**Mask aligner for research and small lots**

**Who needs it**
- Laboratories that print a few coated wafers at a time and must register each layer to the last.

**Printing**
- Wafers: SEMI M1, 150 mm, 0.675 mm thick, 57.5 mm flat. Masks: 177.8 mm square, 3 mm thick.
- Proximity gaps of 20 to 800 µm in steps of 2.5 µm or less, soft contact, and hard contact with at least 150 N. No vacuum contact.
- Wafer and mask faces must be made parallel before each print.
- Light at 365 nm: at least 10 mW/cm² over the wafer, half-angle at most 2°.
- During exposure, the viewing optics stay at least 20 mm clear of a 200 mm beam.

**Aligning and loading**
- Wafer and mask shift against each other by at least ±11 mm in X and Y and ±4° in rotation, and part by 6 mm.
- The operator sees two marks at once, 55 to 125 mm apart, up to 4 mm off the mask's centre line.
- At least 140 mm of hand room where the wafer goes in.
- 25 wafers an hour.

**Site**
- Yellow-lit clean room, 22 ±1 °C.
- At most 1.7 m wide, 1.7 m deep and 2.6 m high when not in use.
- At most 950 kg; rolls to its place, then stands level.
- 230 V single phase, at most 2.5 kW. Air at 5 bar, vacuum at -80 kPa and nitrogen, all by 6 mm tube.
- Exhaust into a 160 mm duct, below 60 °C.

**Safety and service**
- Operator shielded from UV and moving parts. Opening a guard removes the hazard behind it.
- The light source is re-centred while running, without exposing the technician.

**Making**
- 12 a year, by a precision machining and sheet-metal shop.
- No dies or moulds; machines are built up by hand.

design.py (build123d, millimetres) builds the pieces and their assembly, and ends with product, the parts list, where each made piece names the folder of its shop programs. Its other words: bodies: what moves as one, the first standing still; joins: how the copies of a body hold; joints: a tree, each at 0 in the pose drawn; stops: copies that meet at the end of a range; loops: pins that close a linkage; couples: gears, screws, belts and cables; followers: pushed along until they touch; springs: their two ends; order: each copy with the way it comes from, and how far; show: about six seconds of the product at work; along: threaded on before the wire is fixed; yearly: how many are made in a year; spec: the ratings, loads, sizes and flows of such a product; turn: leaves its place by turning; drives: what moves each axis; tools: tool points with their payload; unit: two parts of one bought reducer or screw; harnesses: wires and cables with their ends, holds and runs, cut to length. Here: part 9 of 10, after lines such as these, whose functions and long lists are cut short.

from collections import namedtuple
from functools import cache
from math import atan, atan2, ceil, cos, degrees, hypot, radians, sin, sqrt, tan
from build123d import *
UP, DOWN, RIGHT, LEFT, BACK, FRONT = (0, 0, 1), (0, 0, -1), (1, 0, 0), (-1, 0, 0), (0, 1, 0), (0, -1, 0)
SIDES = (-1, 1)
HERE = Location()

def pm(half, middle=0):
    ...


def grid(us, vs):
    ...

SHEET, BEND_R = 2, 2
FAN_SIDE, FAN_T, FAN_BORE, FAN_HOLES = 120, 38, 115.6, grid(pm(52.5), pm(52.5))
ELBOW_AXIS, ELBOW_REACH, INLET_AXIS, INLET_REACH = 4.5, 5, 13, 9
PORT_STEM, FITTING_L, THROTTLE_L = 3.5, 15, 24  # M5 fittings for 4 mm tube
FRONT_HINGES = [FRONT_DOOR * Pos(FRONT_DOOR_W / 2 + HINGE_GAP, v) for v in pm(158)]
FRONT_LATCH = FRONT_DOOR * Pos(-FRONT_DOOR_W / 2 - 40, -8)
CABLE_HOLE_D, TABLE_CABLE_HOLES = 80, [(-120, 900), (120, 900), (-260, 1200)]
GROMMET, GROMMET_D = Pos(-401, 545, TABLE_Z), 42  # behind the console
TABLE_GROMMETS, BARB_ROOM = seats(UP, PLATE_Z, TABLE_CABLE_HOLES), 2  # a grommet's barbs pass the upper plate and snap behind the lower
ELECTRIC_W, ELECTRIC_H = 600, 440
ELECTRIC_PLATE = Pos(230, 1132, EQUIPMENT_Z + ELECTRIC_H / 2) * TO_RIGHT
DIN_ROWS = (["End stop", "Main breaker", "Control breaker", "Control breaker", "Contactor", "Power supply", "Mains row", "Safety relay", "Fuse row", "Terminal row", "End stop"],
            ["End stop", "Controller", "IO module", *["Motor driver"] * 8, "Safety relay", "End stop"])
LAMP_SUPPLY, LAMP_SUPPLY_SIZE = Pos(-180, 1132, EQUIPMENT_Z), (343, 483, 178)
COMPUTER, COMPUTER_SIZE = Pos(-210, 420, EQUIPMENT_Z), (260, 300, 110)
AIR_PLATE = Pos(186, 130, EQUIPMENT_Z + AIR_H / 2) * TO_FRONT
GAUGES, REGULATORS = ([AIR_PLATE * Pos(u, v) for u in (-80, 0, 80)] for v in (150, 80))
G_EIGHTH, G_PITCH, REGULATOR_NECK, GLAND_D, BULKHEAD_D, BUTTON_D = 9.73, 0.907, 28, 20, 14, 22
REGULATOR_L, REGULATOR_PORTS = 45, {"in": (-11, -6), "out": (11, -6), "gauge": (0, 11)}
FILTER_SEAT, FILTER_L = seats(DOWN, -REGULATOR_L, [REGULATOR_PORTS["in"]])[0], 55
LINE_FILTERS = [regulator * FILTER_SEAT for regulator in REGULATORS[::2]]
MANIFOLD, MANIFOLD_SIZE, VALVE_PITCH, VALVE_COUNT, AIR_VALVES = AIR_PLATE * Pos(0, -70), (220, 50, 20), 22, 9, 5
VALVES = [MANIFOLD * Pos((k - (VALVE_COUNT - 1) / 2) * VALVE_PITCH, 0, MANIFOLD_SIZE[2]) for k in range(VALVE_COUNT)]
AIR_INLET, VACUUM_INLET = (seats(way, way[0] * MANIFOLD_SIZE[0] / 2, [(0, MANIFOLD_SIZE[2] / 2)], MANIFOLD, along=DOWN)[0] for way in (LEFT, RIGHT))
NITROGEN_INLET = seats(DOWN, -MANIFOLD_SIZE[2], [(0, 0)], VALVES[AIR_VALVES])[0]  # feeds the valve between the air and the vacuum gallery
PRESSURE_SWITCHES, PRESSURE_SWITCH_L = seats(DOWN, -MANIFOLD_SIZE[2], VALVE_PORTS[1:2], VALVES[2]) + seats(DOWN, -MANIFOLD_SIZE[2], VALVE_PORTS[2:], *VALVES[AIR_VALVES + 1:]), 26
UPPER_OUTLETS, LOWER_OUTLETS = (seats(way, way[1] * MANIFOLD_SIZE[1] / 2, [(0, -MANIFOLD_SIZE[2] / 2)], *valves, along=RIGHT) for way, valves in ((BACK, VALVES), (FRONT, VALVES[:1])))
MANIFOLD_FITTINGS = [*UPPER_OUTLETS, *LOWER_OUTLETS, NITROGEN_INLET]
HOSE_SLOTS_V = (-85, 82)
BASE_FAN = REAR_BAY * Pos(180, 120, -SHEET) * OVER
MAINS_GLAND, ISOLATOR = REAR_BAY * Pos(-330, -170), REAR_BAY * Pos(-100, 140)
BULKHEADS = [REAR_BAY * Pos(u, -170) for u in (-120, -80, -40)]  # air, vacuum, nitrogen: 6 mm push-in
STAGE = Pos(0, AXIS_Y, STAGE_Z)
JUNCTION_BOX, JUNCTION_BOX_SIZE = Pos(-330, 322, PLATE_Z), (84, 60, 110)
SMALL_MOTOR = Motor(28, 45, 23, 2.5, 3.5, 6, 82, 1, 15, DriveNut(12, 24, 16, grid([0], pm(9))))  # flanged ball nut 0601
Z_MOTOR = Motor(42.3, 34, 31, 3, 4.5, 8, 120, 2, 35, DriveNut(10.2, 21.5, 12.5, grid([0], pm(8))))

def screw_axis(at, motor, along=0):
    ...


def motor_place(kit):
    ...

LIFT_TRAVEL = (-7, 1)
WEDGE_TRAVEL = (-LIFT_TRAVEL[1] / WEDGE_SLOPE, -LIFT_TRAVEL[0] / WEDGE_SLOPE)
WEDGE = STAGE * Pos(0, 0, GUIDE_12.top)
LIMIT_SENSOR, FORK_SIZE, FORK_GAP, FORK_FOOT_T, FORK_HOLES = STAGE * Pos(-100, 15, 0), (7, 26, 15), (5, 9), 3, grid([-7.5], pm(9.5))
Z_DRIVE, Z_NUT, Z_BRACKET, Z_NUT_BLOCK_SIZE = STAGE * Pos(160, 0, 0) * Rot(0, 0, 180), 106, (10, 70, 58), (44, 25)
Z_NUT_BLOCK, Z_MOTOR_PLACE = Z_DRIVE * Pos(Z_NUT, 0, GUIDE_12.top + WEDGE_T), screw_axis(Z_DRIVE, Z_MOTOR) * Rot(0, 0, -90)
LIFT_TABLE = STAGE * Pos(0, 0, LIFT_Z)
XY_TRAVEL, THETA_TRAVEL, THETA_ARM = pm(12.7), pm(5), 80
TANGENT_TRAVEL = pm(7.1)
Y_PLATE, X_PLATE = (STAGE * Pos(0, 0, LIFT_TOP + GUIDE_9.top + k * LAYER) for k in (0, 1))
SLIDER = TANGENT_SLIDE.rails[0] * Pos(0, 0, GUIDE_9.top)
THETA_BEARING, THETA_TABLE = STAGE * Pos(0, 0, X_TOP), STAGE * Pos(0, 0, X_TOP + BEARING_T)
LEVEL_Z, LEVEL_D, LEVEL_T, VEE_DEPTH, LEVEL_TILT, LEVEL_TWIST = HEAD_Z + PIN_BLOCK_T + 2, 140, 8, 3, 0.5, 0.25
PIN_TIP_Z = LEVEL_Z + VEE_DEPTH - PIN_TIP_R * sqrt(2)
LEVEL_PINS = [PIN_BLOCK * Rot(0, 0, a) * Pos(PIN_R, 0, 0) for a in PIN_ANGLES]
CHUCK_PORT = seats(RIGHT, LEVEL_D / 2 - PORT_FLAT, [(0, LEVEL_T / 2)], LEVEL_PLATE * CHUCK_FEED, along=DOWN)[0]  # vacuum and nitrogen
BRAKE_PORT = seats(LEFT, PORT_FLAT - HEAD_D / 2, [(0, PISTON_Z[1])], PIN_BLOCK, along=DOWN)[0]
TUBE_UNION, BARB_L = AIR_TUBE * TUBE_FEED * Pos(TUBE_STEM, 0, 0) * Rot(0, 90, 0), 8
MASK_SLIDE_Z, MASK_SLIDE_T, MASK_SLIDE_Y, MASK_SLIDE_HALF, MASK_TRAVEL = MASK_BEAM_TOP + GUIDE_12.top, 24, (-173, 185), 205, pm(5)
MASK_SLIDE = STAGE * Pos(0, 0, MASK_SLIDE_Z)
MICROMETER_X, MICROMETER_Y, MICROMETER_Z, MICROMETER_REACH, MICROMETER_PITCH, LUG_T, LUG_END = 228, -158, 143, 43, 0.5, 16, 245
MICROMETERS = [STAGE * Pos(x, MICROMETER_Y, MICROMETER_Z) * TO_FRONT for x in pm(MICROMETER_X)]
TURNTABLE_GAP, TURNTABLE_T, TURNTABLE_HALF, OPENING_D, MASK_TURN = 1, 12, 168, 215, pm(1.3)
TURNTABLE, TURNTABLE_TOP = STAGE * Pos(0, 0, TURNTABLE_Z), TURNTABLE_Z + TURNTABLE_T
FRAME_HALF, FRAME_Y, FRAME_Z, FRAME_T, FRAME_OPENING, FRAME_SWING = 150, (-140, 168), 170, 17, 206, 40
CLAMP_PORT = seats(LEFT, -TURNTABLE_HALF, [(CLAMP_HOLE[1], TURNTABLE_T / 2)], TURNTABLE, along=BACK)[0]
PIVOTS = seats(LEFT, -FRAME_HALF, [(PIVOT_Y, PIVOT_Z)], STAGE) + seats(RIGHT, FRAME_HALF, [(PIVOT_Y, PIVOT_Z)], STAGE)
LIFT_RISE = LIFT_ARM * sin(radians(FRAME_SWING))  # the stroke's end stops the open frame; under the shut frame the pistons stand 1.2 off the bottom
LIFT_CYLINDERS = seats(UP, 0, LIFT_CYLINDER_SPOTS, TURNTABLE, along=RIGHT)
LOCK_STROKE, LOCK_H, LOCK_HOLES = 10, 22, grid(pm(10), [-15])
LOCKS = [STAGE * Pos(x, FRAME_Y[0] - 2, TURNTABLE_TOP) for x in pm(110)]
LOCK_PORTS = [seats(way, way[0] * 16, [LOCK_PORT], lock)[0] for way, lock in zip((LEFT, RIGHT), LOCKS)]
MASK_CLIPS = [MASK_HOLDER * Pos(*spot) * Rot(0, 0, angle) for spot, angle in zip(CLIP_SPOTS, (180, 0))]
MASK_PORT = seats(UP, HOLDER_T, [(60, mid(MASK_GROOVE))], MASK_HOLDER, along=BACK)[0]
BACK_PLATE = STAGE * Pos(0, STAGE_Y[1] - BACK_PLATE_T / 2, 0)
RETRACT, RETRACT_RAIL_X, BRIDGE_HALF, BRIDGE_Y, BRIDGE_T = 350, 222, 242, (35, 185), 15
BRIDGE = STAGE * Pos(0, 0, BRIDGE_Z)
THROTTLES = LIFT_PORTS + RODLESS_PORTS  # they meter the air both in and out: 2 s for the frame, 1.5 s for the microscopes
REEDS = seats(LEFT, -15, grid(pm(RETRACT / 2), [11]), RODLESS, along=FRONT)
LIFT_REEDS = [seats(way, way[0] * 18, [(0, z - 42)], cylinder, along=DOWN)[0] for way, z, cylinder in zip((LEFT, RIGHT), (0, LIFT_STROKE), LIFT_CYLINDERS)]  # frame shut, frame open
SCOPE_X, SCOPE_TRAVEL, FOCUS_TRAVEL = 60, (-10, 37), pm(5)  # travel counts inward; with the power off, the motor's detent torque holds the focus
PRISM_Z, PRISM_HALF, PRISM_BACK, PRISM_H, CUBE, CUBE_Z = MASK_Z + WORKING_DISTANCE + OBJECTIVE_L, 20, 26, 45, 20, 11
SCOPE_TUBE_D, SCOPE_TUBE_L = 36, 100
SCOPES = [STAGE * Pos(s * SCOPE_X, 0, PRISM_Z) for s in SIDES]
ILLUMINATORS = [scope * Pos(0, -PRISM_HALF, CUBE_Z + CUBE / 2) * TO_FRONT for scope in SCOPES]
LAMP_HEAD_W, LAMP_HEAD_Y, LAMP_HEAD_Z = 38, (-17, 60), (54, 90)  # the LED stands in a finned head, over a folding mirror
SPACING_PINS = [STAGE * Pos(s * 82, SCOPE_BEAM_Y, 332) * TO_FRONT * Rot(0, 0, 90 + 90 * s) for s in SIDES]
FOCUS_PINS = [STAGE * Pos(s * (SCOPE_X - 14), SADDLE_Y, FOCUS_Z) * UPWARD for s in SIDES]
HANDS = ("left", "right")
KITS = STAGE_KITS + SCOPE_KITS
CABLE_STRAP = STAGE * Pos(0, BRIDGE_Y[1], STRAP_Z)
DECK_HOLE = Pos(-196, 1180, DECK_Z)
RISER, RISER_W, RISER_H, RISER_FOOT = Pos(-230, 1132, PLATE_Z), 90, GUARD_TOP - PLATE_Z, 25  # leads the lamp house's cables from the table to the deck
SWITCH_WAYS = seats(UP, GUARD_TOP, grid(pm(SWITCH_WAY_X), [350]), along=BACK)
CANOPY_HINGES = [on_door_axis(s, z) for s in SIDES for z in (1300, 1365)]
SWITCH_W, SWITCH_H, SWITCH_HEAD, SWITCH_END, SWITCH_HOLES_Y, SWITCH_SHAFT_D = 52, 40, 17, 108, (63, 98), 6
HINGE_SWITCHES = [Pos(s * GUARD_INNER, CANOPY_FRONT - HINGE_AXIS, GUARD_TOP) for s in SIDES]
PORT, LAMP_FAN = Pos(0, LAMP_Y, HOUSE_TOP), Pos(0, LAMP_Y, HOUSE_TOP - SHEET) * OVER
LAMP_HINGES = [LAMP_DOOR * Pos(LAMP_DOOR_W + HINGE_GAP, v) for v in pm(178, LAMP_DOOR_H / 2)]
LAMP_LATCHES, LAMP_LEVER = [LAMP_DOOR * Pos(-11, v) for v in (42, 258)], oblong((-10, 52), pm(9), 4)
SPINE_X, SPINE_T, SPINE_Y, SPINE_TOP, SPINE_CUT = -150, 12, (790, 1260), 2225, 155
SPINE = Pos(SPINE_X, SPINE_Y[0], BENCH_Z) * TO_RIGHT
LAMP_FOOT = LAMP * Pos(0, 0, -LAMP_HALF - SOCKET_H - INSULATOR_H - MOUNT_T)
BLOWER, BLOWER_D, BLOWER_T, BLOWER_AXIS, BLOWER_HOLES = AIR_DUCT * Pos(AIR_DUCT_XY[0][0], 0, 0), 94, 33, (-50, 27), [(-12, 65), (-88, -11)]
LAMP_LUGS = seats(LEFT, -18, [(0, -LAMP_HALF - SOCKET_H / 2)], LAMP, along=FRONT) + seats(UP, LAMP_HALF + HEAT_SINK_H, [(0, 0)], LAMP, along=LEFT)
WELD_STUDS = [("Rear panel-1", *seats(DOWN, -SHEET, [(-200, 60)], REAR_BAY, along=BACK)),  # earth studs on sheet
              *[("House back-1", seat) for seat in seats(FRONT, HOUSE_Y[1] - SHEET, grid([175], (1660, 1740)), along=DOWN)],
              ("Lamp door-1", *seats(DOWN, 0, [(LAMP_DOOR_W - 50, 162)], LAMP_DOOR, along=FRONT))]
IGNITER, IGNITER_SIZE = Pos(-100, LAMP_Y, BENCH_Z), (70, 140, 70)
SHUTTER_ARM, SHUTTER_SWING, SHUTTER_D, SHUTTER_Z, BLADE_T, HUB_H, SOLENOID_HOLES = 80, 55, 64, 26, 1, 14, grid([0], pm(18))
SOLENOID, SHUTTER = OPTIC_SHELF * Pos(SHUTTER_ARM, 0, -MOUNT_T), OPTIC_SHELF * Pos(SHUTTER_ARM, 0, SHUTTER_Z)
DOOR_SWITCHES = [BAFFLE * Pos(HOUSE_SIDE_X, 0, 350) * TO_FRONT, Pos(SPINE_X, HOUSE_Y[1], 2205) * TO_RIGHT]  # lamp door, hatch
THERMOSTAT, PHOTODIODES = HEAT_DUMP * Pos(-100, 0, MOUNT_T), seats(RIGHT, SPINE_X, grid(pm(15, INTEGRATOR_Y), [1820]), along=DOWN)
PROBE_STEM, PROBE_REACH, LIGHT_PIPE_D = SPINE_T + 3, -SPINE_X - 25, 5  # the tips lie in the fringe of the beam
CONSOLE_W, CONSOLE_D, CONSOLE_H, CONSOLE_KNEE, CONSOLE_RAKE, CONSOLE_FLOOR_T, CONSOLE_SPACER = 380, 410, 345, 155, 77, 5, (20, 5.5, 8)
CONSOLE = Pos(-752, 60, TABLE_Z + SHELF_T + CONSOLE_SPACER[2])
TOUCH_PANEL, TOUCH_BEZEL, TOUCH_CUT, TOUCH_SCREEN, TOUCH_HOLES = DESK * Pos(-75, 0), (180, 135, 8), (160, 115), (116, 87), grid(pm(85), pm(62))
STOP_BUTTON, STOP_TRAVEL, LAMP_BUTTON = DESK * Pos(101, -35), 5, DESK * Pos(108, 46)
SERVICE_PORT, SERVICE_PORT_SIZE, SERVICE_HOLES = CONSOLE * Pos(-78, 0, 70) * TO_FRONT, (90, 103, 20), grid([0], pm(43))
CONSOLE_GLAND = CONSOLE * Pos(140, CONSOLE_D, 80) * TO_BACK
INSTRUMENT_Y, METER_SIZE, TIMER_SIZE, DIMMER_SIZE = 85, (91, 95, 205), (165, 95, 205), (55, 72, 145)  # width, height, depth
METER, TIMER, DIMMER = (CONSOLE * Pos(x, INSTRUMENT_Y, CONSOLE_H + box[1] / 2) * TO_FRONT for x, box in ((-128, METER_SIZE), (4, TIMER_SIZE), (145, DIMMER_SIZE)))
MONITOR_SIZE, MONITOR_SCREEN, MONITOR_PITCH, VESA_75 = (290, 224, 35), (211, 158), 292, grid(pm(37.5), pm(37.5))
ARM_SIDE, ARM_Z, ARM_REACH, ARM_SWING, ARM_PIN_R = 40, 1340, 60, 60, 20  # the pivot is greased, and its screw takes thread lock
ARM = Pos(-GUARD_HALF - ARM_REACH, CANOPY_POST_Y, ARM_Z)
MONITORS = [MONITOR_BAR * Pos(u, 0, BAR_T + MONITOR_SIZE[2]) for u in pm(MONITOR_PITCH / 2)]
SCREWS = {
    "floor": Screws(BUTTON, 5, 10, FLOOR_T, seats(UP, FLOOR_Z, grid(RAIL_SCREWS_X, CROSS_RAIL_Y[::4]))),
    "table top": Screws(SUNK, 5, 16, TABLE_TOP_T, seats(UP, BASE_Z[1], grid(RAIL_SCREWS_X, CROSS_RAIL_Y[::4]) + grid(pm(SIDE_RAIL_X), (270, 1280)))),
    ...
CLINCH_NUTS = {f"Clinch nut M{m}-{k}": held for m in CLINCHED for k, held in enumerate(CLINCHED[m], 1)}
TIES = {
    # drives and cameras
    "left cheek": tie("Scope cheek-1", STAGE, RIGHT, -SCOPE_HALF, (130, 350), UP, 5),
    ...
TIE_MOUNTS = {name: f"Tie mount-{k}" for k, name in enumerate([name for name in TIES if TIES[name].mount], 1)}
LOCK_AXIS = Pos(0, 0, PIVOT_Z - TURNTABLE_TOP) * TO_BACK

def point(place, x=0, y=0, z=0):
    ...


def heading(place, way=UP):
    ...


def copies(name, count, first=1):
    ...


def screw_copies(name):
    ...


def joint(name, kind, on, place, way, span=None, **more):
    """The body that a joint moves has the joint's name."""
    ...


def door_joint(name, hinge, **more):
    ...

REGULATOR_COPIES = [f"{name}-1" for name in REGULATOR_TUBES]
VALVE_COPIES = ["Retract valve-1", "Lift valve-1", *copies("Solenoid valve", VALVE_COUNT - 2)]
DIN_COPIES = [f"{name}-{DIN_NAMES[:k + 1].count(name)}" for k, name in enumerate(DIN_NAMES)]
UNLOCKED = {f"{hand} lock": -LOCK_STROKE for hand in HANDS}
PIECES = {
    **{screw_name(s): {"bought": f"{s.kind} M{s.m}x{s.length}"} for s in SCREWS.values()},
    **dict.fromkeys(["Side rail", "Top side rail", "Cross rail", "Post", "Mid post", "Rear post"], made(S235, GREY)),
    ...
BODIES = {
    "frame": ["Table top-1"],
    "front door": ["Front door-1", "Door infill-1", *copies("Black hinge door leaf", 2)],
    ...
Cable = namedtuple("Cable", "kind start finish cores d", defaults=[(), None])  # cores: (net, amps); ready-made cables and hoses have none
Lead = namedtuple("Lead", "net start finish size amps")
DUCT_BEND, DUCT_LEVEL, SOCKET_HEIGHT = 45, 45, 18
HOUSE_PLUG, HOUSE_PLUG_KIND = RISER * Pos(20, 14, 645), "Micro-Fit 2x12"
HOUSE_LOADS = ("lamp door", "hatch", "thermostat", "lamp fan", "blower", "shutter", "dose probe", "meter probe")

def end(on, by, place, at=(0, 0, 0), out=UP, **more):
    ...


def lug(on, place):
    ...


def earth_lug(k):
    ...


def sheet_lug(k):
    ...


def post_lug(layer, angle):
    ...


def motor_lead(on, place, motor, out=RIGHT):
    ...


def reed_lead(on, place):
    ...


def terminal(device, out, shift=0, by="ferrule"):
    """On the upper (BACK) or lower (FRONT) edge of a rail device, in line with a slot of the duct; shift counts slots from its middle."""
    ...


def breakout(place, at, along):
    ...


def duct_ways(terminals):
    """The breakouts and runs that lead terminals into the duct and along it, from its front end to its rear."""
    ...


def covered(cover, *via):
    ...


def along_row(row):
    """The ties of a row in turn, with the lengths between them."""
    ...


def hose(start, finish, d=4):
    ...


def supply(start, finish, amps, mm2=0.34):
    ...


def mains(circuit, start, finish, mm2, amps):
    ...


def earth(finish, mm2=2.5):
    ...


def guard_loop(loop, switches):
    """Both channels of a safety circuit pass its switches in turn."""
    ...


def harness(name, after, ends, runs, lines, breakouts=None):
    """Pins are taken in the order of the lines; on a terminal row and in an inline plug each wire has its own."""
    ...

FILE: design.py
def drive_harness():
    """Eight motors, each with its phases and serial encoder in one cable, both cameras, the light board, and two sensors."""
    axes = ["wedge"] + [kit.name for kit in KITS]
    terminals = {"light supply": terminal("Controller-1", FRONT), **{f"{axis} driver": terminal(f"Motor driver-{k}", FRONT, by="Micro-Fit 2x4") for k, axis in enumerate(axes, 1)}}
    ends = {**terminals, "wedge": motor_lead("Z motor-1", Z_MOTOR_PLACE, Z_MOTOR), "light board": {"board": "Light board-1", "ref": "J1"},
            **{kit.name: motor_lead(f"Axis motor-{k}", motor_place(kit), SMALL_MOTOR, DOWN if kit.name == "x axis" else RIGHT) for k, kit in enumerate(KITS, 1)},
            "stage inputs": terminal("IO module-1", FRONT), "frame open": reed_lead("Lift switch-2", LIFT_REEDS[1]),
            "wedge limit": end("Limit sensor-1", "lead", LIMIT_SENSOR, (0, -FORK_SIZE[1] / 2, 5), FRONT),
            **{f"{hand} camera": end(f"Camera-{k + 1}", "micro USB", SCOPES[k], (0, 0, PRISM_H + SCOPE_TUBE_L + 54)) for k, hand in enumerate(HANDS)},
            **{f"{hand} video": computer_socket("USB-A", x) for hand, x in zip(HANDS, (85, 110))}}
    runs = [*[[f"{axis} driver", 90 + 30 * (k % 4), "front drivers" if k < 4 else "rear drivers"] for k, axis in enumerate(axes)], ["light supply", 95, "past drivers"],
            ["left scope", 215, point(STAGE, -130, 72, 217), "left cheek", 290, "strap"],
            ["right scope", 215, point(STAGE, 130, 72, 217), "right cheek", 260, "strap"], ["left focus", 270, "strap"], ["right focus", 250, "strap"],
            ["left camera", 290, "strap"], ["right camera", 275, "strap"], ["light board", 145, "scope beam", 210, "strap"],
            covered("ties", "strap", 295, point(CABLE_STRAP, 107, 140, -8), "chain head"), {"via": ["chain head", 395, "chain foot"], "chain": True},
            covered("ties", "chain foot", 260, "chain riser", 325, "drive table", 290, "upper drives", 210, "lower drives", 210, "past drivers", 160, "front drivers", 125, "rear drivers"),
            ["x axis", 228, point(STAGE, -170, -85, 88), "stage left", 280, point(STAGE, -146, 130, 6), "stage middle", 200, "stage rear"], ["tangent", 235, "stage rear"],
            ["y axis", 280, "stage right"], ["wedge", 115, "stage right"], covered("ties", "stage right", 235, "stage rear", 260, point(BACK_PLATE, 120, 0, 45), "drive table"),
            ["stage inputs", 200, "past drivers"], ["wedge limit", 115, "stage left"], ["frame open", 275, "stage rear"],
            ["left video", 255, "floor cameras"], ["right video", 235, "floor cameras"], covered("ties", "floor cameras", 275, "lower drives")]
    cores = [*grid(("A+", "A-", "B+", "B-"), [1.3]), *grid(("5V", "common", "D+", "D-"), [0.05])]
    lines = [*[Cable("8x0.14 screened robot cable, twisted pairs", f"{axis} driver", axis, [(f"{axis} {net}", amps) for net, amps in cores]) for axis in axes],
             *[Cable("USB cable, chain grade", f"{hand} video", f"{hand} camera", d=4) for hand in HANDS],
             Cable("3x0.14 cable", "stage inputs", "wedge limit", grid(("24V controller", "wedge in range", "0V"), [0.03]), 3),
             Cable("2x0.14 cable", "stage inputs", "frame open", grid(("24V controller", "frame open"), [0.01]), 2.8),
             Cable("4x0.14 screened robot cable", "light supply", "light board", [("+24V", 0.3), ("GND", 0.3), ("SET2", 0), ("SET1", 0)])]
    return harness("Drives", "Sensor box-1", ends, runs, lines, {"drive table": breakout(HERE, (*TABLE_CABLE_HOLES[1], 750), UP)})


def computer_socket(by, x):
    return end("Vision computer-1", by, COMPUTER, (x, COMPUTER_SIZE[1] / 2, 45), BACK, keyed="numbered sleeves")


def lamp_supply_socket(by, y):
    return end("Lamp supply-1", by, LAMP_SUPPLY, (LAMP_SUPPLY_SIZE[0] / 2, y, 110), RIGHT)


def instrument_socket(on, by, place, box, x):
    return end(on, by, place, (x, SOCKET_HEIGHT - box[1] / 2, -box[2]), DOWN, keyed="numbered sleeves")


def plate_edge(u):
    return point(ELECTRIC_PLATE, u, ELECTRIC_H / 2 + 12, 10)


def console_edge(x):
    return point(CONSOLE, x, CONSOLE_D, CONSOLE_H + SOCKET_HEIGHT)


def light_harness(k):
    ends = {"board": {"board": "Light board-1", "ref": f"J{k + 1}"}, "light": end(f"Illuminator-{k}", "lead", ILLUMINATORS[k - 1], (0, 38, LAMP_HEAD_Z[1]))}
    lines = [Lead(net, "board", "light", f"AWG24 {colour} silicone", 0.7) for net, colour in (("+3V6", "red"), (f"LED{k}", "black"))]
    return harness(f"{HANDS[k - 1].title()} light", "Sensor box-1", ends, [covered("twisted", "board", 120, "light")], lines)


def switch_terminals(out):
    return end("Main switch-1", "ferrule", ISOLATOR, (0, out[1] * (BUTTON_D - 1) / 2, -40), out, pitch=5)


def mains_cord():
    ends = {"wall": {"by": "open", "at": point(MAINS_GLAND, z=45), "out": heading(MAINS_GLAND, DOWN)}, "switch in": switch_terminals(FRONT)}
    return harness("Mains cord", "@rear panel", ends, [["wall", 42, "gland", 230, point(MAINS_GLAND, 70, 10, -45), "mains cord", 220, "switch in"]],
                   [Cable("3x1.5 mains cable", "wall", "switch in", [("L wall", 9), ("N wall", 9), ("PE", 0)], 9)], {"gland": {"by": "Cable gland-1", **breakout(MAINS_GLAND, (0, 0, 3), DOWN)}})


def mains_harness():
    inner = {"main out": terminal("Main breaker-1", FRONT), "supply breaker in": terminal("Control breaker-1", FRONT),
             "console breaker in": terminal("Control breaker-2", FRONT), "contactor in": terminal("Contactor-1", FRONT)}
    ends = {**inner, "switch": switch_terminals(BACK), "main in": terminal("Main breaker-1", BACK),
            "supply breaker out": terminal("Control breaker-1", BACK), "console breaker out": terminal("Control breaker-2", BACK),
            "contactor out": terminal("Contactor-1", BACK), "supply in": terminal("Power supply-1", BACK, -2),
            "mains terminals": terminal("Mains row-1", BACK), "earth terminals": terminal("Mains row-1", BACK, 2),
            "lamp mains": lamp_supply_socket("C13", -40), "base earth": earth_lug(1), "stage earth": earth_lug(2), "panel earth": sheet_lug(1),
            "meter mains": instrument_socket("UV meter-1", "C13", METER, METER_SIZE, -20), "timer mains": instrument_socket("Dose controller-1", "C13", TIMER, TIMER_SIZE, -50)}
    runs = [["switch", 185, [160, 1430, 618], "mains rear"], ["base earth", 570, [140, 1410, 400], [160, 1410, 618], "mains rear"],
            covered("ties", "mains rear", 255, "mains middle", 45, "mains front"),
            *[covered("ties", f"{name} terminals", 175, plate_edge(u), "mains middle") for name, u in (("earth", 55), ("mains", 40))],
            ["main in", 210, "mains front"], ["supply breaker out", 190, "mains front"], ["console breaker out", 160, "mains front"], ["contactor out", 145, "mains front"],
            ["supply in", 145, "mains front"], ["lamp mains", 245, "mains drop"],
            covered("ties", "mains front", 375, [150, 1015, 620], [135, 1005, 550], "mains drop", 250, "floor mains", 218, [95, 865, 175], *along_row("floor cords"), 300, "post cords"),
            covered("braid", "post cords", 960, point(GROMMET, 0, -12, -40), point(GROMMET, 0, -12, 20), *along_row("console cords")),
            ["meter mains", 190, console_edge(-110), "console cords 2"], ["timer mains", 185, console_edge(-75), "console cords 2"],
            ["stage earth", 660, [-95, 890, 730], [-95, 890, 660], "mains front"], ["panel earth", 260, [225, 1465, 600], "mains rear"],
            ["main out", 46, "supply breaker in", 75, "console breaker in", 50, "contactor in"],
            ["main out", 425, point(ELECTRIC_PLATE, -268, 90, 25), point(ELECTRIC_PLATE, -268, 215, 25), "mains front"]]
    lines = [earth("switch"), *mains("switched", "switch", "main in", 2.5, 9), *[Lead("L main", a, b, "2.5 mm2 brown 600 V", 9) for a, b in zip(inner, list(inner)[1:])],
             Lead("N main", "main out", "mains terminals", "2.5 mm2 blue 600 V", 9), Lead("L console", "console breaker out", "mains terminals", "1.5 mm2 brown 600 V", 0.1),
             Lead("L supply", "supply breaker out", "supply in", "1.5 mm2 brown 600 V", 2.5), Lead("N main", "mains terminals", "supply in", "1.5 mm2 blue 600 V", 2.5),
             Lead("L lamp", "contactor out", "mains terminals", "1.5 mm2 brown 600 V", 6),
             earth("supply in", 1.5), earth("mains terminals"), earth("base earth"), earth("stage earth"), earth("panel earth"),
             Cable("3x1.5 mains cable", "mains terminals", "lamp mains", [("L lamp", 6), ("N main", 6), ("PE", 0)]),
             *[Cable("3x0.75 mains cable", "mains terminals", plug, [("L console", 0.1), ("N main", 0.1), ("PE", 0)]) for plug in ("meter mains", "timer mains")]]
    return harness("Mains", "@rear panel", ends, runs, lines)


def house_harness(lines):
    """Laid on the optics before the shell goes over them; it unplugs under the deck."""
    ends = {"socket": {"by": HOUSE_PLUG_KIND, "at": point(HOUSE_PLUG), "out": list(UP), "row": list(RIGHT), "mates": "Controls.house plug", "fitted_in_place": True},
            "lamp fan": end("Fan frame-2", "JST XH 3", LAMP_FAN, (-FAN_SIDE / 2, -30, FAN_T - 2.5), LEFT, after="@lamp house"),
            "blower": end("Blower-1", "lead", BLOWER, (BLOWER_AXIS[0], BLOWER_AXIS[1] + BLOWER_D / 2, BLOWER_T / 2), BACK),
            "shutter": end("Shutter solenoid-1", "lead", SOLENOID, (0, 15, -30), DOWN), "thermostat": end("Thermostat-1", "lead", THERMOSTAT, (0, 0, 12)),
            **{name: end(f"Door switch-{k + 1}", "lead", DOOR_SWITCHES[k], (-75, 0, 9), LEFT) for k, name in enumerate(("lamp door", "hatch"))},
            **{f"{name} probe": end(f"Photodiode-{k + 1}", "M8 3", PHOTODIODES[k], (0, 0, -PROBE_STEM), DOWN, exit=list(UP), row=list(BACK), keyed="numbered sleeves")
               for k, name in enumerate(("dose", "meter"))}}
    runs = [covered("ties", "socket", 345, point(DECK_HOLE, 5, 5, -30), point(DECK_HOLE, 5, 8, 30), *along_row("lower spine"), 101, "upper spine"),
            *[[name, 190, [SPINE_X - SPINE_T / 2, y, SPINE_TOP + 15], "spine top"] for name, y in (("lamp fan", 1155), ("thermostat", 1125), ("hatch", 1140))],
            ["spine top", 105, "upper spine"], ["blower", 505, point(LAMP_FOOT, 40, 110, 0), point(SPINE, 398, 128, -SPINE_T / 2), "lower spine 1"],
            covered("ties", "lower spine 1", 308, "front spine", 280, point(SPINE, 140, 400, -SPINE_T / 2), "baffle"),
            ["dose probe", 230, "front spine"], ["meter probe", 200, "front spine"], ["shutter", 165, "baffle"], ["lamp door", 200, "baffle"]]
    return harness("Lamp house", "@optics", ends, runs, [line._replace(start="socket") for line in lines if line.finish in HOUSE_LOADS])

def control_harnesses():
    """24 V, field bus, safety circuits, valves, lamp house, console and monitors."""
    drivers, valves = [f"driver {k}" for k in range(1, 9)], [f"valve {k}" for k in range(1, VALVE_COUNT + 1)]
    switches = ("air pressure", "wafer held", "mask held", "frame clamped")
    terminals = {"coil": terminal("Contactor-1", FRONT, 1), "supply out": terminal("Power supply-1", FRONT), "relay": terminal("Safety relay-1", FRONT),
                 "bond": terminal("Mains row-1", FRONT, 2), "door relay": terminal("Safety relay-2", BACK),
                 "feed terminals": terminal("Fuse row-1", FRONT, -3), "fuse terminals": terminal("Fuse row-1", FRONT), "valve returns": terminal("Fuse row-1", FRONT, 2),
                 "guard terminals": terminal("Terminal row-1", FRONT, -1), "door terminals": terminal("Terminal row-1", FRONT, 2),
                 "network": terminal("Controller-1", BACK, -3, "RJ45"), "controller": terminal("Controller-1", BACK, -1), "console port": terminal("Controller-1", BACK, 1),
                 "lamp port": terminal("Controller-1", BACK, 3), "io": terminal("IO module-1", BACK),
                 **{driver: terminal(f"Motor driver-{k}", BACK, by="pluggable 3.81 4") for k, driver in enumerate(drivers, 1)}}
    ends = {**terminals, **{valve: end(VALVE_COPIES[k], "lead", VALVES[k], (0, -58, 17), FRONT) for k, valve in enumerate(valves)},
            "computer": computer_socket("pluggable 5.08 2", 45), "computer network": computer_socket("RJ45", 15),
            "left output": computer_socket("HDMI", -20), "right output": computer_socket("HDMI", -50),
            "lamp remote": lamp_supply_socket("D-sub 9", 190), "sensor box": end("Sensor box-1", "M12 8", JUNCTION_BOX, (-25, JUNCTION_BOX_SIZE[1] / 2, 85), BACK),
            "base fan": end("Fan frame-1", "lead", BASE_FAN, (-FAN_SIDE / 2, 0, FAN_T - 2.5), LEFT),
            "house plug": {"by": HOUSE_PLUG_KIND, "at": point(HOUSE_PLUG), "out": list(DOWN), "row": list(RIGHT), "mates": "Lamp house.socket"},
            **{name: end(f"Pressure switch-{k + 1}", "lead", PRESSURE_SWITCHES[k], (0, 0, PRESSURE_SWITCH_L)) for k, name in enumerate(switches)},
            **{f"{hand} door": end(f"Hinge switch-{k + 1}", "M8 4", HINGE_SWITCHES[k], (-SIDES[k] * 15, SWITCH_END, 25), BACK, keyed="length") for k, hand in enumerate(HANDS)},
            "touch panel": end("Touch panel-1", "ferrule", TOUCH_PANEL, (40, -40, -40), DOWN), "stop button": end("Stop button-1", "ferrule", STOP_BUTTON, (0, 0, -47), DOWN),
            "push button": end("Push button-1", "ferrule", LAMP_BUTTON, (0, 0, -47), DOWN), "meter": instrument_socket("UV meter-1", "M8 4", METER, METER_SIZE, 25),
            "timer": instrument_socket("Dose controller-1", "M12 8", TIMER, TIMER_SIZE, 50), "dimmer": instrument_socket("Dimmer-1", "M8 4", DIMMER, DIMMER_SIZE, 0),
            **{f"{hand} {name}": end(f"Monitor-{k + 1}", by, MONITORS[k], (x - SIDES[k] * 70, 75, -MONITOR_SIZE[2]), DOWN)
               for k, hand in enumerate(HANDS) for name, by, x in (("picture", "HDMI", -15), ("monitor", "barrel", 15))}}
    breakouts, runs = duct_ways(terminals)
    runs += [covered("ties", "duct front", 298, "floor right", 168, *along_row("floor controls"), 308, "post controls", 415, point(GROMMET, 0, 6, -40), "table"),
             covered("braid", "floor right", 178, *along_row("valve leads"), 181, "floor valves"),
             *[[valve, round(hypot(195, 1.2 * VALVE_PITCH * (k - VALVE_COUNT // 2))), point(VALVES[k], 0, -85, -21), "floor valves"] for k, valve in enumerate(valves)],
             ["computer", 215, "floor controls 2"], ["computer network", 240, "floor controls 2"], ["left output", 132, "floor controls 4"], ["right output", 116, "floor controls 4"],
             ["sensor box", 205, "table"], covered("braid", "table", 270, "console gland", 205, "console floor"), covered("braid", "table", 400, *along_row("console back")),
             ["touch panel", 320, "console floor"], ["stop button", 275, "console floor"], ["push button", 335, "console floor"],
             ["meter", 240, console_edge(-15), "console back 2"], ["timer", 190, console_edge(25), "console back 2"], ["dimmer", 290, console_edge(50), "console back 2"],
             covered("braid", "table", 390, "wide post", 320, "canopy rail", 385, "arm root", 155, "arm end"),
             ["left picture", 250, "arm end"], ["left monitor", 230, "arm end"], ["right picture", 180, "arm end"], ["right monitor", 185, "arm end"],
             covered("ties", "duct rear", 165, point(ELECTRIC_PLATE, ELECTRIC_W / 2 + 25, 65, 10), "rear flange", 435, point(ELECTRIC_PLATE, ELECTRIC_W / 2 + 18, 190, -65), "under table",
                     448, point(TABLE_GROMMETS[2], 20, 5, -60), point(TABLE_GROMMETS[2], 20, -12, 20), *along_row("controls riser")),
             ["house plug", 65, "controls riser 4"], *[[name, 190 + 10 * k, "floor valves"] for k, name in enumerate(switches)],
             ["lamp remote", 440, [110, 1420, 330], [190, 1450, 430], "rear flange"], ["base fan", 110, "rear panel", 325, "under table"],
             ["left door", 220, point(SWITCH_WAYS[0]), "left pane", 235, "left transom", 215, "left deck", 445, point(RISER, -65, 20, 700), "controls riser 4"],
             ["right door", 220, point(SWITCH_WAYS[1]), "right pane", 235, "right transom", 215, "right deck", 385, "under deck", 400, point(RISER, 70, 20, 690), "controls riser 4"]]
    plus, minus, signal = "1.5 mm2 red", "1.5 mm2 black", "0.5 mm2 violet"
    lines = [Lead("24V", "supply out", "feed terminals", "6 mm2 red", 16), Lead("0V", "supply out", "feed terminals", "6 mm2 black", 16),
             Lead("0V>PE", "feed terminals", "bond", "2.5 mm2 green-yellow", 0), Lead("24V motion", "feed terminals", "relay", plus, 5.1), Lead("24V run", "relay", "door relay", plus, 5.1),
             *[Lead(net, a, b, f"0.5 mm2 {colour}", 0.5) for net, colour in (("24V relays", "red"), ("0V", "black")) for a, b in (("feed terminals", "relay"), ("relay", "door relay"))],
             Lead("24V controller", "feed terminals", "controller", plus, 1), Lead("0V", "feed terminals", "controller", minus, 1),
             Lead("24V holding", "feed terminals", "io", "0.75 mm2 red", 1.8), Lead("0V", "feed terminals", "io", "0.75 mm2 black", 2.9), Lead("24V safe", "door relay", "io", "0.75 mm2 red", 1.1),
             *[Lead(net, "relay", "coil", signal, 0.2) for net in ("lamp enable", "feedback out", "feedback in")], Lead("0V", "feed terminals", "coil", "0.5 mm2 black", 0.2),
             *[Lead(net, relay, "controller", signal, 0.01) for relay, nets in (("relay", ("reset", "safe")), ("door relay", ("doors reset", "doors shut"))) for net in nets],
             *[Lead(f"guard {net}", "guard terminals", "relay", signal, 0.05) for net in ("A0", "A4", "B0", "B3")],
             *[Lead(f"door {net}", "door terminals", "door relay", signal, 0.05) for net in ("A0", "A2", "B0", "B2")],
             *[Lead(net, a, b, wire, amps) for net, source, wire, amps in (("24V drives", "door relay", "0.75 mm2 red", 4), ("0V", "feed terminals", "0.75 mm2 black", 4),
                                                                          ("bus A", "controller", "0.25 mm2 white", 0.02), ("bus B", "controller", "0.25 mm2 grey", 0.02))
               for a, b in zip([source, *drivers], drivers)],
             *[Lead(net, start, valve, f"AWG24 {colour}", 0.09) for valve in valves for net, start, colour in ((valve, "io", "red"), ("0V", "valve returns", "black"))],
             *[Lead(f"{valve} back", "io", valve, "AWG24 white", 0.09) for valve in valves[:2]],
             *[Cable("2x0.14 cable", "controller", name, [("24V controller", 0.01), (name, 0.01)], 2.8) for name in switches],
             *guard_loop("guard", ("stop button", "lamp door", "hatch")), *guard_loop("door", ("left door", "right door")),
             Cable("2x0.25 silicone cable", "guard terminals", "thermostat", [("guard A3", 0.05), ("guard A4", 0.05)]),
             Cable("2x0.14 cable", "relay", "lamp remote", grid(("interlock out", "interlock in"), [0.02]), 2.8),
             *[Cable("3x0.25 silicone cable", "io", fan, [(f"24V {fan}", amps), ("0V", amps), (f"{fan} runs", 0.01)]) for fan, amps in (("lamp fan", 0.3), ("blower", 0.85))],
             supply("fuse terminals", "computer", 2.5, 0.75), supply("fuse terminals", "base fan", 0.3), supply("io", "shutter", 0.9),
             *[supply("fuse terminals", f"{hand} monitor", 0.5) for hand in HANDS], *[Cable("HDMI cable", f"{hand} output", f"{hand} picture", d=4.5) for hand in HANDS],
             Cable("Cat6 cable", "network", "computer network", d=5.5),
             Cable("4x0.25 screened cable, twisted pairs", "console port", "touch panel", [("24V controller", 0.3), ("0V", 0.3), ("panel A", 0.02), ("panel B", 0.02)]),
             *[Cable(f"{len(nets)}x0.14 screened cable", start, finish, grid(nets, [0.03])) for start, finish, nets in (
                 ("io", "push button", ("24V controller", "lamp button", "lamp pilot", "0V")), ("console port", "dimmer", ("24V controller", "left dim", "0V", "right dim")),
                 ("io", "sensor box", ("24V controller", "scopes in", "scopes out", "frame shut", "0V")),
                 ("lamp port", "lamp remote", ("lamp start", "lamp lit", "lamp power", "0V")), ("lamp port", "timer", ("expose", "dose reached", "dose light", "0V")),
                 ("lamp port", "dose probe", ("24V controller", "dose light", "0V")), ("meter", "meter probe", ("probe supply", "meter light", "probe common")))]]
    holds = {**breakouts, "table": breakout(GROMMET, (0, 6, 25), UP), "console gland": {"by": "Cable gland-2", **breakout(CONSOLE_GLAND, (0, 0, 3), DOWN)}}
    trunk = [line._replace(finish="house plug") if line.finish in HOUSE_LOADS else line for line in lines]
    return [harness("Controls", "@rear panel", ends, runs, trunk, holds), house_harness(lines)]


def service_lead():
    ends = {"panel socket": end("Touch panel-1", "USB-A", TOUCH_PANEL, (-30, -40, -40), DOWN), "service socket": end("Service port-1", "USB-B", SERVICE_PORT, (0, 0, -25), DOWN)}
    return harness("Service lead", "@console", ends, [["panel socket", 160, "service socket"]], [Cable("USB cable", *ends, d=4)])


def lamp_harnesses():
    """The igniter lies in the cathode's lead."""
    top, wire, earth_wire = IGNITER_SIZE[2], "6 mm2 {} silicone 600 V".format, "2.5 mm2 green-yellow silicone"
    ends = {"lamp out": end("Lamp supply-1", "ferrule", LAMP_SUPPLY, (-95, 35, LAMP_SUPPLY_SIZE[2])), "igniter in": end("Igniter-1", "ferrule", IGNITER, (0, 55, top)),
            "anode": post_lug(0, -90), "house earth": earth_lug(3), "shell earth": {**sheet_lug(2), "after": "@lamp house"}}
    runs = [covered("sleeve", "lamp out", 540, point(TABLE_GROMMETS[2], -15, -15, -20), *along_row("lamp riser"), 285, point(DECK_HOLE, -8, -10, -20), "lamp cable"),
            ["house earth", 75, "lamp cable"], ["shell earth", 465, point(LAMP_FOOT, 0, 125, 70), point(SPINE, 400, 110, -SPINE_T / 2), "lamp cable"], ["igniter in", 160, point(SPINE, 390, 115, -SPINE_T / 2), "lamp cable"],
            covered("white sleeve", "anode", 210, point(SPINE, 390, 340, -SPINE_T / 2), point(SPINE, 380, 310, -SPINE_T - 18), "anode lead"), ["anode lead", 200, "lamp cable"]]
    lines = [Lead("anode", "lamp out", "anode", wire("red"), 25), Lead("cathode", "lamp out", "igniter in", wire("black"), 25),
             Lead("start", "lamp out", "igniter in", "0.75 mm2 red silicone 600 V", 0.5), *[Lead("PE", "lamp out", stud, earth_wire, 0) for stud in ("house earth", "shell earth")]]
    pulse = {"igniter out": end("Igniter-1", "lead", IGNITER, (IGNITER_SIZE[0] / 2, -60, 55), RIGHT), "cathode": lug("Lamp socket-1", LAMP_LUGS[0])}
    strap = {"shell": sheet_lug(3), "door": sheet_lug(4)}
    braid = {"post": post_lug(1, 180), "cap": lug("Lamp heat sink-1", LAMP_LUGS[1])}
    return [harness("Lamp", "Earth stud-3", ends, runs, lines), harness("Door earth", "@lamp door", strap, [["shell", 250, "door"]], [Lead("PE", *strap, earth_wire, 0)]),
            harness("Anode braid", "@optics", braid, [["post", 145, "cap"]], [Lead("anode", *braid, "6 mm2 white, nickel-plated braid in ceramic beads, flex", 25)]),
            harness("Ignition", "@optics", pulse, [covered("white sleeve", "igniter out", 78, "cathode")], [Lead("pulse", "igniter out", "cathode", "6 mm2 white silicone 30 kV", 25)])]


def regulator_port(k, port):
    return end(REGULATOR_COPIES[k - 1], "fitting", REGULATORS[k - 1], (*REGULATOR_PORTS[port], -REGULATOR_L), DOWN)


def gauge_port(k):
    return end(f"Gauge socket-{k}", "fitting", GAUGES[k - 1], (0, 0, -SHEET - 26), DOWN)


def push_in_port(place):
    return end(f"Push-in fitting-{MANIFOLD_FITTINGS.index(place) + 1}", "fitting", place, (0, 0, FITTING_L))


def throttle_port(k):
    return end(f"Throttle-{k}", "fitting", THROTTLES[k - 1], (0, 0, THROTTLE_L))


def inlet_port(k, place):
    return end(f"Inlet elbow-{k}", "fitting", place, (INLET_REACH, 0, INLET_AXIS), RIGHT)


def through_slot(outlet):
    """Where an outlet's hose passes the air plate."""
    return point(MANIFOLD, outlet.position.X - MANIFOLD.position.X, HOSE_SLOTS_V[heading(outlet)[2] > 0], -SHEET)


def supply_hoses():
    """The regulators set the air to 5 bar, the levelling tube to 2 bar and the nitrogen to 0.1 bar."""
    inlets = zip(("air", "vacuum", "nitrogen"), ["Shut-off valve-1", *copies("Bulkhead union", 2)], BULKHEADS)
    ends = {**{name: end(on, "fitting", place, (0, 0, -14), DOWN) for name, on, place in inlets}, "vacuum in": inlet_port(2, VACUUM_INLET),
            **{f"{name} in": end(f"Line filter-{k + 1}", "fitting", LINE_FILTERS[k], (0, 0, FILTER_L)) for k, name in enumerate(("air", "nitrogen"))}}
    runs = [["air", 162, "rear supply 1"], ["vacuum", 156, "rear supply 1"], ["nitrogen", 162, "rear supply 1"],
            covered("ties", *along_row("rear supply"), 317, [80, 830, 200], [80, 755, 220], [80, 680, 200], *along_row("front supply")),  # arches over the cables
            ["air in", 395, "front supply 2"], ["nitrogen in", 445, "front supply 2"], ["vacuum in", 455, "front supply 2"]]
    links = [("Air", 6, regulator_port(1, "out"), inlet_port(1, AIR_INLET), ["air out", 210, "air gallery"]),
             ("Nitrogen", 4, regulator_port(3, "out"), push_in_port(NITROGEN_INLET), ["nitrogen out", 205, "nitrogen valve"]),
             ("Levelling", 4, push_in_port(UPPER_OUTLETS[4]), regulator_port(2, "in"), ["levelling valve", 150, through_slot(UPPER_OUTLETS[4]), "levelling in"]),
             *[(f"Gauge {k}", 4, regulator_port(k, "gauge"), gauge_port(k), ["regulator", 95, "gauge"]) for k in (1, 2)]]
    return [harness("Supply hoses", "@rear panel", ends, runs, [hose(name, f"{name} in", 6) for name in ("air", "vacuum", "nitrogen")]),
            *[harness(f"{name} hose", "@air plate", {run[0]: a, run[-1]: b}, [run], [hose(run[0], run[-1], d)]) for name, d, a, b, run in links]]


def stage_hoses():
    """Y fittings share the lift and lock outlets between two cylinders. Nitrogen and vacuum meet in a tee."""
    outlets = {"advance valve": LOWER_OUTLETS[0], **dict(zip(("retract valve", "lift valve", "lock valve", "brake valve"), UPPER_OUTLETS)),
               **dict(zip(("contact valve", "wafer valve", "mask valve", "clamp valve"), UPPER_OUTLETS[AIR_VALVES:]))}
    ends = {**{name: push_in_port(place) for name, place in outlets.items()}, "levelling out": regulator_port(2, "out"), "vacuum gauge": gauge_port(3),
            "tee": {"by": "splice", **breakout(AIR_PLATE, (0, -90, -130), DOWN)},
            **{f"{name} fork": {"by": "splice", **breakout(AIR_PLATE, (u, -70, -110), DOWN)} for name, u in (("lift", -66), ("lock", -41))},
            **{name: end(f"Elbow-{k}", "fitting", port, (ELBOW_REACH, 0, ELBOW_AXIS), RIGHT)
               for k, (name, port) in enumerate((("brake", BRAKE_PORT), ("chuck", CHUCK_PORT), ("mask", MASK_PORT), ("clamp", CLAMP_PORT)), 1)},
            "air tube": end("Tube union-1", "fitting", TUBE_UNION, (0, 0, FITTING_L)),
            **{name: throttle_port(k) for k, name in enumerate(("left lift", "right lift", "advance", "retract"), 1)},
            **{f"{hand} lock": end(f"Lock cylinder-{k + 1}", "fitting", LOCK_PORTS[k]) for k, hand in enumerate(HANDS)}}
    runs = [[valve, length, through_slot(outlets[valve]), hold] for valve, length, hold in (
        ("advance valve", 295, "hoses front"), ("retract valve", 385, "hoses front"), ("lift valve", 195, "lift fork"), ("lock valve", 195, "lock fork"),
        ("brake valve", 410, "hoses front"), ("mask valve", 465, "hoses front"), ("clamp valve", 480, "hoses front"), ("contact valve", 228, "tee"), ("wafer valve", 235, "tee"))]
    runs += [["vacuum gauge", 315, "tee", 245, "hoses front"], ["levelling out", 410, "hoses front"], ["lift fork", 220, "hoses front"], ["lock fork", 240, "hoses front"],
             covered("ties", "hoses front", 280, "hoses middle", 750, "hose table", 240, point(BACK_PLATE, -120, 0, 45), "stage hoses"),
             covered("ties", "hose table", 370, "upright hoses"), ["advance", 420, "upright hoses"], ["retract", 420, "upright hoses"],
             ["brake", 105, "head"], ["chuck", 125, "head"], ["air tube", 65, "head"], ["clamp", 400, point(STAGE, -182, 165, 166), point(STAGE, -150, 235, 160), "stage hoses"],
             covered("ties", "head", 305, "stage hoses"), ["mask", 515, "stage hoses"], ["left lift", 205, "stage hoses"], ["right lift", 355, "stage hoses"],
             ["left lock", 80, "left front turntable", 186, "left rear turntable", 360, point(STAGE, -174, 165, 176), point(STAGE, -165, 245, 150), "stage hoses"],
             ["right lock", 80, "right front turntable", 186, "right rear turntable", 535, point(STAGE, 174, 165, 176), point(STAGE, 150, 245, 150), "stage hoses"]]
    lines = [*[hose(f"{name} valve", name) for name in ("advance", "retract", "brake", "mask", "clamp")], hose("levelling out", "air tube"),
             *[hose(f"{name} fork", other) for name in ("lift", "lock") for other in (f"{name} valve", f"left {name}", f"right {name}")],
             *[hose("tee", name) for name in ("contact valve", "wafer valve", "vacuum gauge", "chuck")]]
    return harness("Stage hoses", "Sensor box-1", ends, runs, lines, {"hose table": breakout(HERE, (*TABLE_CABLE_HOLES[0], 750), UP), "head": breakout(STAGE, (-100, 75, 112), BACK)})


def switch_harness():
    names = {"scopes in": "Rodless switch-1", "scopes out": "Rodless switch-2", "frame shut": "Lift switch-1"}
    ends = {**{name: reed_lead(names[name], reed) for name, reed in zip(names, REEDS + LIFT_REEDS)},
            **{f"input {k}": end("Sensor box-1", "M8 3", JUNCTION_BOX, (17 * k - 22, JUNCTION_BOX_SIZE[1] / 2, 95), BACK, keyed="numbered sleeves") for k in (1, 2, 3)}}
    runs = [["scopes in", 205, point(STAGE, -294, 50, 560), "upper switches"], ["scopes out", 525, point(STAGE, -290, 380, 560), "upper switches"],
            covered("ties", "upper switches", 220, "lower switches"), ["frame shut", 385, point(STAGE, -175, 80, 55), point(STAGE, -265, 50, 60), "lower switches"],
            ["input 1", 250, "lower switches"], ["input 2", 245, "lower switches"], ["input 3", 245, "lower switches"]]
    lines = [Cable("2x0.14 cable", f"input {k}", name, [("24V controller", 0.01), (name, 0.01)], 2.8) for k, name in enumerate(names, 1)]
    return harness("Cylinder switches", "Sensor box-1", ends, runs, lines)


HARNESSES = [mains_cord(), mains_harness(), *control_harnesses(), drive_harness(), light_harness(1), light_harness(2), switch_harness(), service_lead(),
             *lamp_harnesses(), *supply_hoses(), stage_hoses()]

# ---------------------------------------------------------------- the whole
product = {
    "name": "R&D wafer mask aligner",
    "yearly": 12,
    "pieces": {name: piece if "bought" in piece else {"folder": name.lower().replace(" ", "_"), **piece} for name, piece in PIECES.items()},
    "bodies": {body: parts + [copy for name, s in SCREWS.items() if s.body == body for copy in screw_copies(name)]
               + [mount for name, mount in TIE_MOUNTS.items() if TIES[name].on in parts] for body, parts in BODIES.items()},
    "joins": [
        # the base and the shelf are MIG welded
        *[[f"Cross rail-{first + k}", f"{rail}-{side}", "weld"] for first, rail in ((1, "Side rail"), (6, "Top side rail")) for k in range(5) for side in (1, 2)],
        *[[post, f"{rail}-{side}", "weld"] for side in (1, 2) for post in (f"Post-{side + 2}", f"Mid post-{side}", f"Rear post-{side}") for rail in ("Side rail", "Top side rail")],
        *[[f"{piece}-{side}", rail, "weld"] for piece in ("Post", "Corner cover") for side in (1, 2) for rail in ("Cross rail-1", "Cross rail-6")],
        *[[f"{where} foot plate-{side}", f"Side rail-{side}", "weld"] for where in ("Front", "Mid", "Rear") for side in (1, 2)],
        *[[f"{where} foot plate-{side}", f"Cross rail-{k}", "weld"] for where, k in (("Front", 1), ("Mid", 3), ("Rear", 5)) for side in (1, 2)],
        *[[gusset, "Shelf-1", "weld"] for gusset in copies("Shelf gusset", 2)],
        *[[plug, rail, "press"] for plug, rail in zip(copies("Tube plug", 4), ("Side rail-1", "Top side rail-1", "Side rail-2", "Top side rail-2"))],
        *[[f"Flush pull-{k + 1}", f"Side panel-{k // 2 + 1}", "snap"] for k in range(8)],
        ["Flush pull-9", "Front panel-1", "snap"],
        *[[nut, sheet, "press"] for nut, (sheet, _) in CLINCH_NUTS.items()],
        *[[device, "DIN rail-1" if k < len(DIN_ROWS[0]) else "DIN rail-2", "clamp"] for k, device in enumerate(DIN_COPIES)],  # by their spring clips
        *[[f"Stop pin-{k}", f"{plate}-1", "press"] for k, plate in enumerate(("Stage base", "Lift table", "Y plate", "X plate", "X plate", "Left mask beam", "Right mask beam",
                                                                              "Scope beam", "Scope beam", "Left saddle", "Right saddle"), 1)],
        *[[spacer, "Board yoke-1", "press"] for spacer in copies("Board spacer", 4)],
        ["Tangent pin-1", "Tangent slider-1", "press"],
        *[[pin, "Chuck-1", "press"] for pin in copies("Wafer pin", 3)],
        ["Tube union-1", "Air tube-1", "press"],
        *[[pin, "Mask frame-1", "press"] for pin in copies("Lift pin", 2)],
        ["Mask outer ring-1", "Mask slide-1", "glue"],  # retaining compound, which leaves the thin rings round
        ["Mask inner ring-1", "Turntable-1", "glue"],
        ["Wafer-1", "Chuck-1", "rests"],  # vacuum holds it
        *[[pin, "Mask holder-1", "press"] for pin in copies("Mask pin", 3)],
        *[[f"{glass}-{k}", f"{seat}-{k}", "glue"] for glass, seat in (("Beam splitter", "Prism block"), ("Tube lens", "Scope tube")) for k in (1, 2)],
        *[[f"Switch shaft-{k}", f"Switch lever-{k}", "press"] for k in (1, 2)],
        *[[f"Panel block-{k}", member, "clamp"] for k, member in enumerate(
            [f"{rail} rail-{side}" for rail in ("Bottom", "Mid", "Mid", "Top") for side in (1, 1, 1, 2, 2, 2)] + [f"Guard post-{side}" for side in (1, 1, 2, 2)]
            + [f"{rail} rail-{side}" for rail in ("Canopy", "Top") for side in (1, 1, 2, 2)] + [f"Top rail-{side}" for side in (2, 2, 1, 1)], 1)],
        *[[f"House {face}-1", f"{side} house side-1", "weld"] for face in ("front", "slope", "roof", "back") for side in ("Left", "Right")],
        *[[f"House skirt-{k}", f"{side} house side-1", "weld"] for k, side in enumerate(("Left", "Right"), 1)],
        *[[f"Hood {piece}-1", "Hood-1", "weld"] for piece in ("slope", "lip", "floor", "back")],
        ["Light trap-1", "Lamp door-1", "weld"],
        ["Hinge strip-1", "Right house side-1", "weld"],
        ["Front hinge strip-1", "Front panel-1", "weld"],
        *[[f"Weld stud-{k}", sheet, "weld"] for k, (sheet, _) in enumerate(WELD_STUDS, 1)],
        *[[f"Cold mirror-{k}", f"Mirror cell-{k}", "glue"] for k in (1, 2, 3)],  # silicone
        ["Large mirror-1", "Large mirror cell-1", "glue"],
        *[[piece, "Console shell-1", "weld"] for piece in ("Left console side-1", "Right console side-1", "Console floor-1")],
        *[[instrument, "Console shell-1", "rests"] for instrument in ("UV meter-1", "Dose controller-1", "Dimmer-1")],
        ["Touch screen-1", "Touch panel-1", "glue"],
        ["Arm pin-1", "Arm bracket-1", "press"],
        ["Flush pull-10", "Console cover-1", "snap"],
        ["Duct lid-1", "Wire duct-1", "snap"],
        *[[mount, TIES[name].on, "glue"] for name, mount in TIE_MOUNTS.items()],
        ["Grommet-1", "Table top-1", "snap"],
        *[[grommet, "Table top-1", "snap"] for grommet in copies("Table grommet", 3)],
        ["Deck grommet-1", "Deck-1", "snap"],
    ],
    "joints": [
        joint("front latch", "hinge", "frame", FRONT_LATCH, UP, holds_by=["Front latch stud-1", "Front latch lever-1"]),
        door_joint("front door", FRONT_HINGES[0], after={"front latch": 180}, holds_by="hand"),
        joint("base fan", "hinge", "frame", BASE_FAN * Pos(0, 0, 15), UP),
        joint("wedge", "slide", "frame", WEDGE, RIGHT, WEDGE_TRAVEL),
        joint("wedge screw", "hinge", "frame", screw_axis(Z_DRIVE, Z_MOTOR), UP),
        joint("z lift", "slide", "frame", LIFT_TABLE, UP, LIFT_TRAVEL),
        joint("y axis", "slide", "z lift", Y_PLATE, BACK, XY_TRAVEL),
        joint("x axis", "slide", "y axis", X_PLATE, RIGHT, XY_TRAVEL),
        joint("theta", "hinge", "x axis", THETA_BEARING, UP, THETA_TRAVEL),
        joint("tangent", "slide", "x axis", SLIDER, RIGHT, TANGENT_TRAVEL),
        {**joint("level", "ball", "theta", STAGE * Pos(0, 0, PIN_TIP_Z), UP, after={"wedge": WEDGE_TRAVEL[1]}), "range": {"tilt": pm(LEVEL_TILT), "lean": pm(LEVEL_TILT), "turn": pm(LEVEL_TWIST)}},
        *[joint(f"level pin {k}", "slide", "theta", pin, UP, pm(0.5)) for k, pin in enumerate(LEVEL_PINS, 1)],
        joint("y micrometer", "screw", "frame", MICROMETERS[0], DOWN, pm(360 * MASK_TRAVEL[1] / MICROMETER_PITCH), pitch=MICROMETER_PITCH),
        joint("mask y", "slide", "frame", MASK_SLIDE, BACK, MASK_TRAVEL),
        joint("theta micrometer", "screw", "mask y", MICROMETERS[1], DOWN, pm(360 * MASK_TRAVEL[1] / MICROMETER_PITCH), pitch=MICROMETER_PITCH),
        joint("mask theta", "hinge", "mask y", TURNTABLE, UP, MASK_TURN),
        *[joint(name, "slide", "mask theta", lock * LOCK_AXIS, UP, (-LOCK_STROKE, 0)) for name, lock in zip(UNLOCKED, LOCKS)],
        joint("frame lift", "slide", "mask theta", LIFT_CYLINDERS[0], UP, (0, LIFT_RISE), after={**UNLOCKED, "retract": RETRACT}),
        joint("mask frame", "hinge", "mask theta", PIVOTS[0], UP, (0, FRAME_SWING), after={**UNLOCKED, "retract": RETRACT}),
        *[joint(f"{hand} clip", "hinge", "mask frame", MASK_CLIPS[k - 1] * Pos(0, 0, 2), UP, holds_by=[f"Mask clip-{k}", "Photomask-1"]) for k, hand in enumerate(HANDS, 1)],
        joint("retract", "slide", "frame", BRIDGE, BACK, (0, RETRACT)),
        *[joint(f"{hand} scope", "slide", "retract", pin, RIGHT, SCOPE_TRAVEL) for hand, pin in zip(HANDS, SPACING_PINS)],
        *[joint(f"{hand} focus", "slide", f"{hand} scope", pin, RIGHT, FOCUS_TRAVEL) for hand, pin in zip(HANDS, FOCUS_PINS)],
        *[joint(f"{kit.name} screw", "hinge", kit.on, screw_axis(kit.at, SMALL_MOTOR), UP) for kit in KITS],
        *[door_joint(f"{hand} door", CANOPY_HINGES[2 * k - 2], holds_by="hand") for k, hand in enumerate(HANDS, 1)],
        *[joint(name, "hinge", "frame", LAMP_LATCHES[k - 1], UP, holds_by=[f"Lamp latch stud-{k}", f"Lamp latch lever-{k}"]) for k, name in enumerate(("lower latch", "upper latch"), 1)],
        door_joint("lamp door", LAMP_HINGES[0], after={"lower latch": 90, "upper latch": 90}, holds_by="hand"),
        joint("lamp fan", "hinge", "frame", LAMP_FAN * Pos(0, 0, 15), UP),
        joint("shutter", "hinge", "frame", SOLENOID, UP, (0, SHUTTER_SWING)),
        joint("monitor arm", "hinge", "frame", ARM, UP, (0, ARM_SWING), holds_by=["Wave washer-1", "Monitor arm-1"]),
        joint("stop button", "slide", "frame", STOP_BUTTON, DOWN, (0, STOP_TRAVEL), holds_by=["Stop button-1", "Stop head-1"]),
        joint("push button", "slide", "frame", LAMP_BUTTON, DOWN, (0, STOP_TRAVEL), holds_by=["Push button-1", "Button cap-1"]),  # its own spring brings it back
    ],
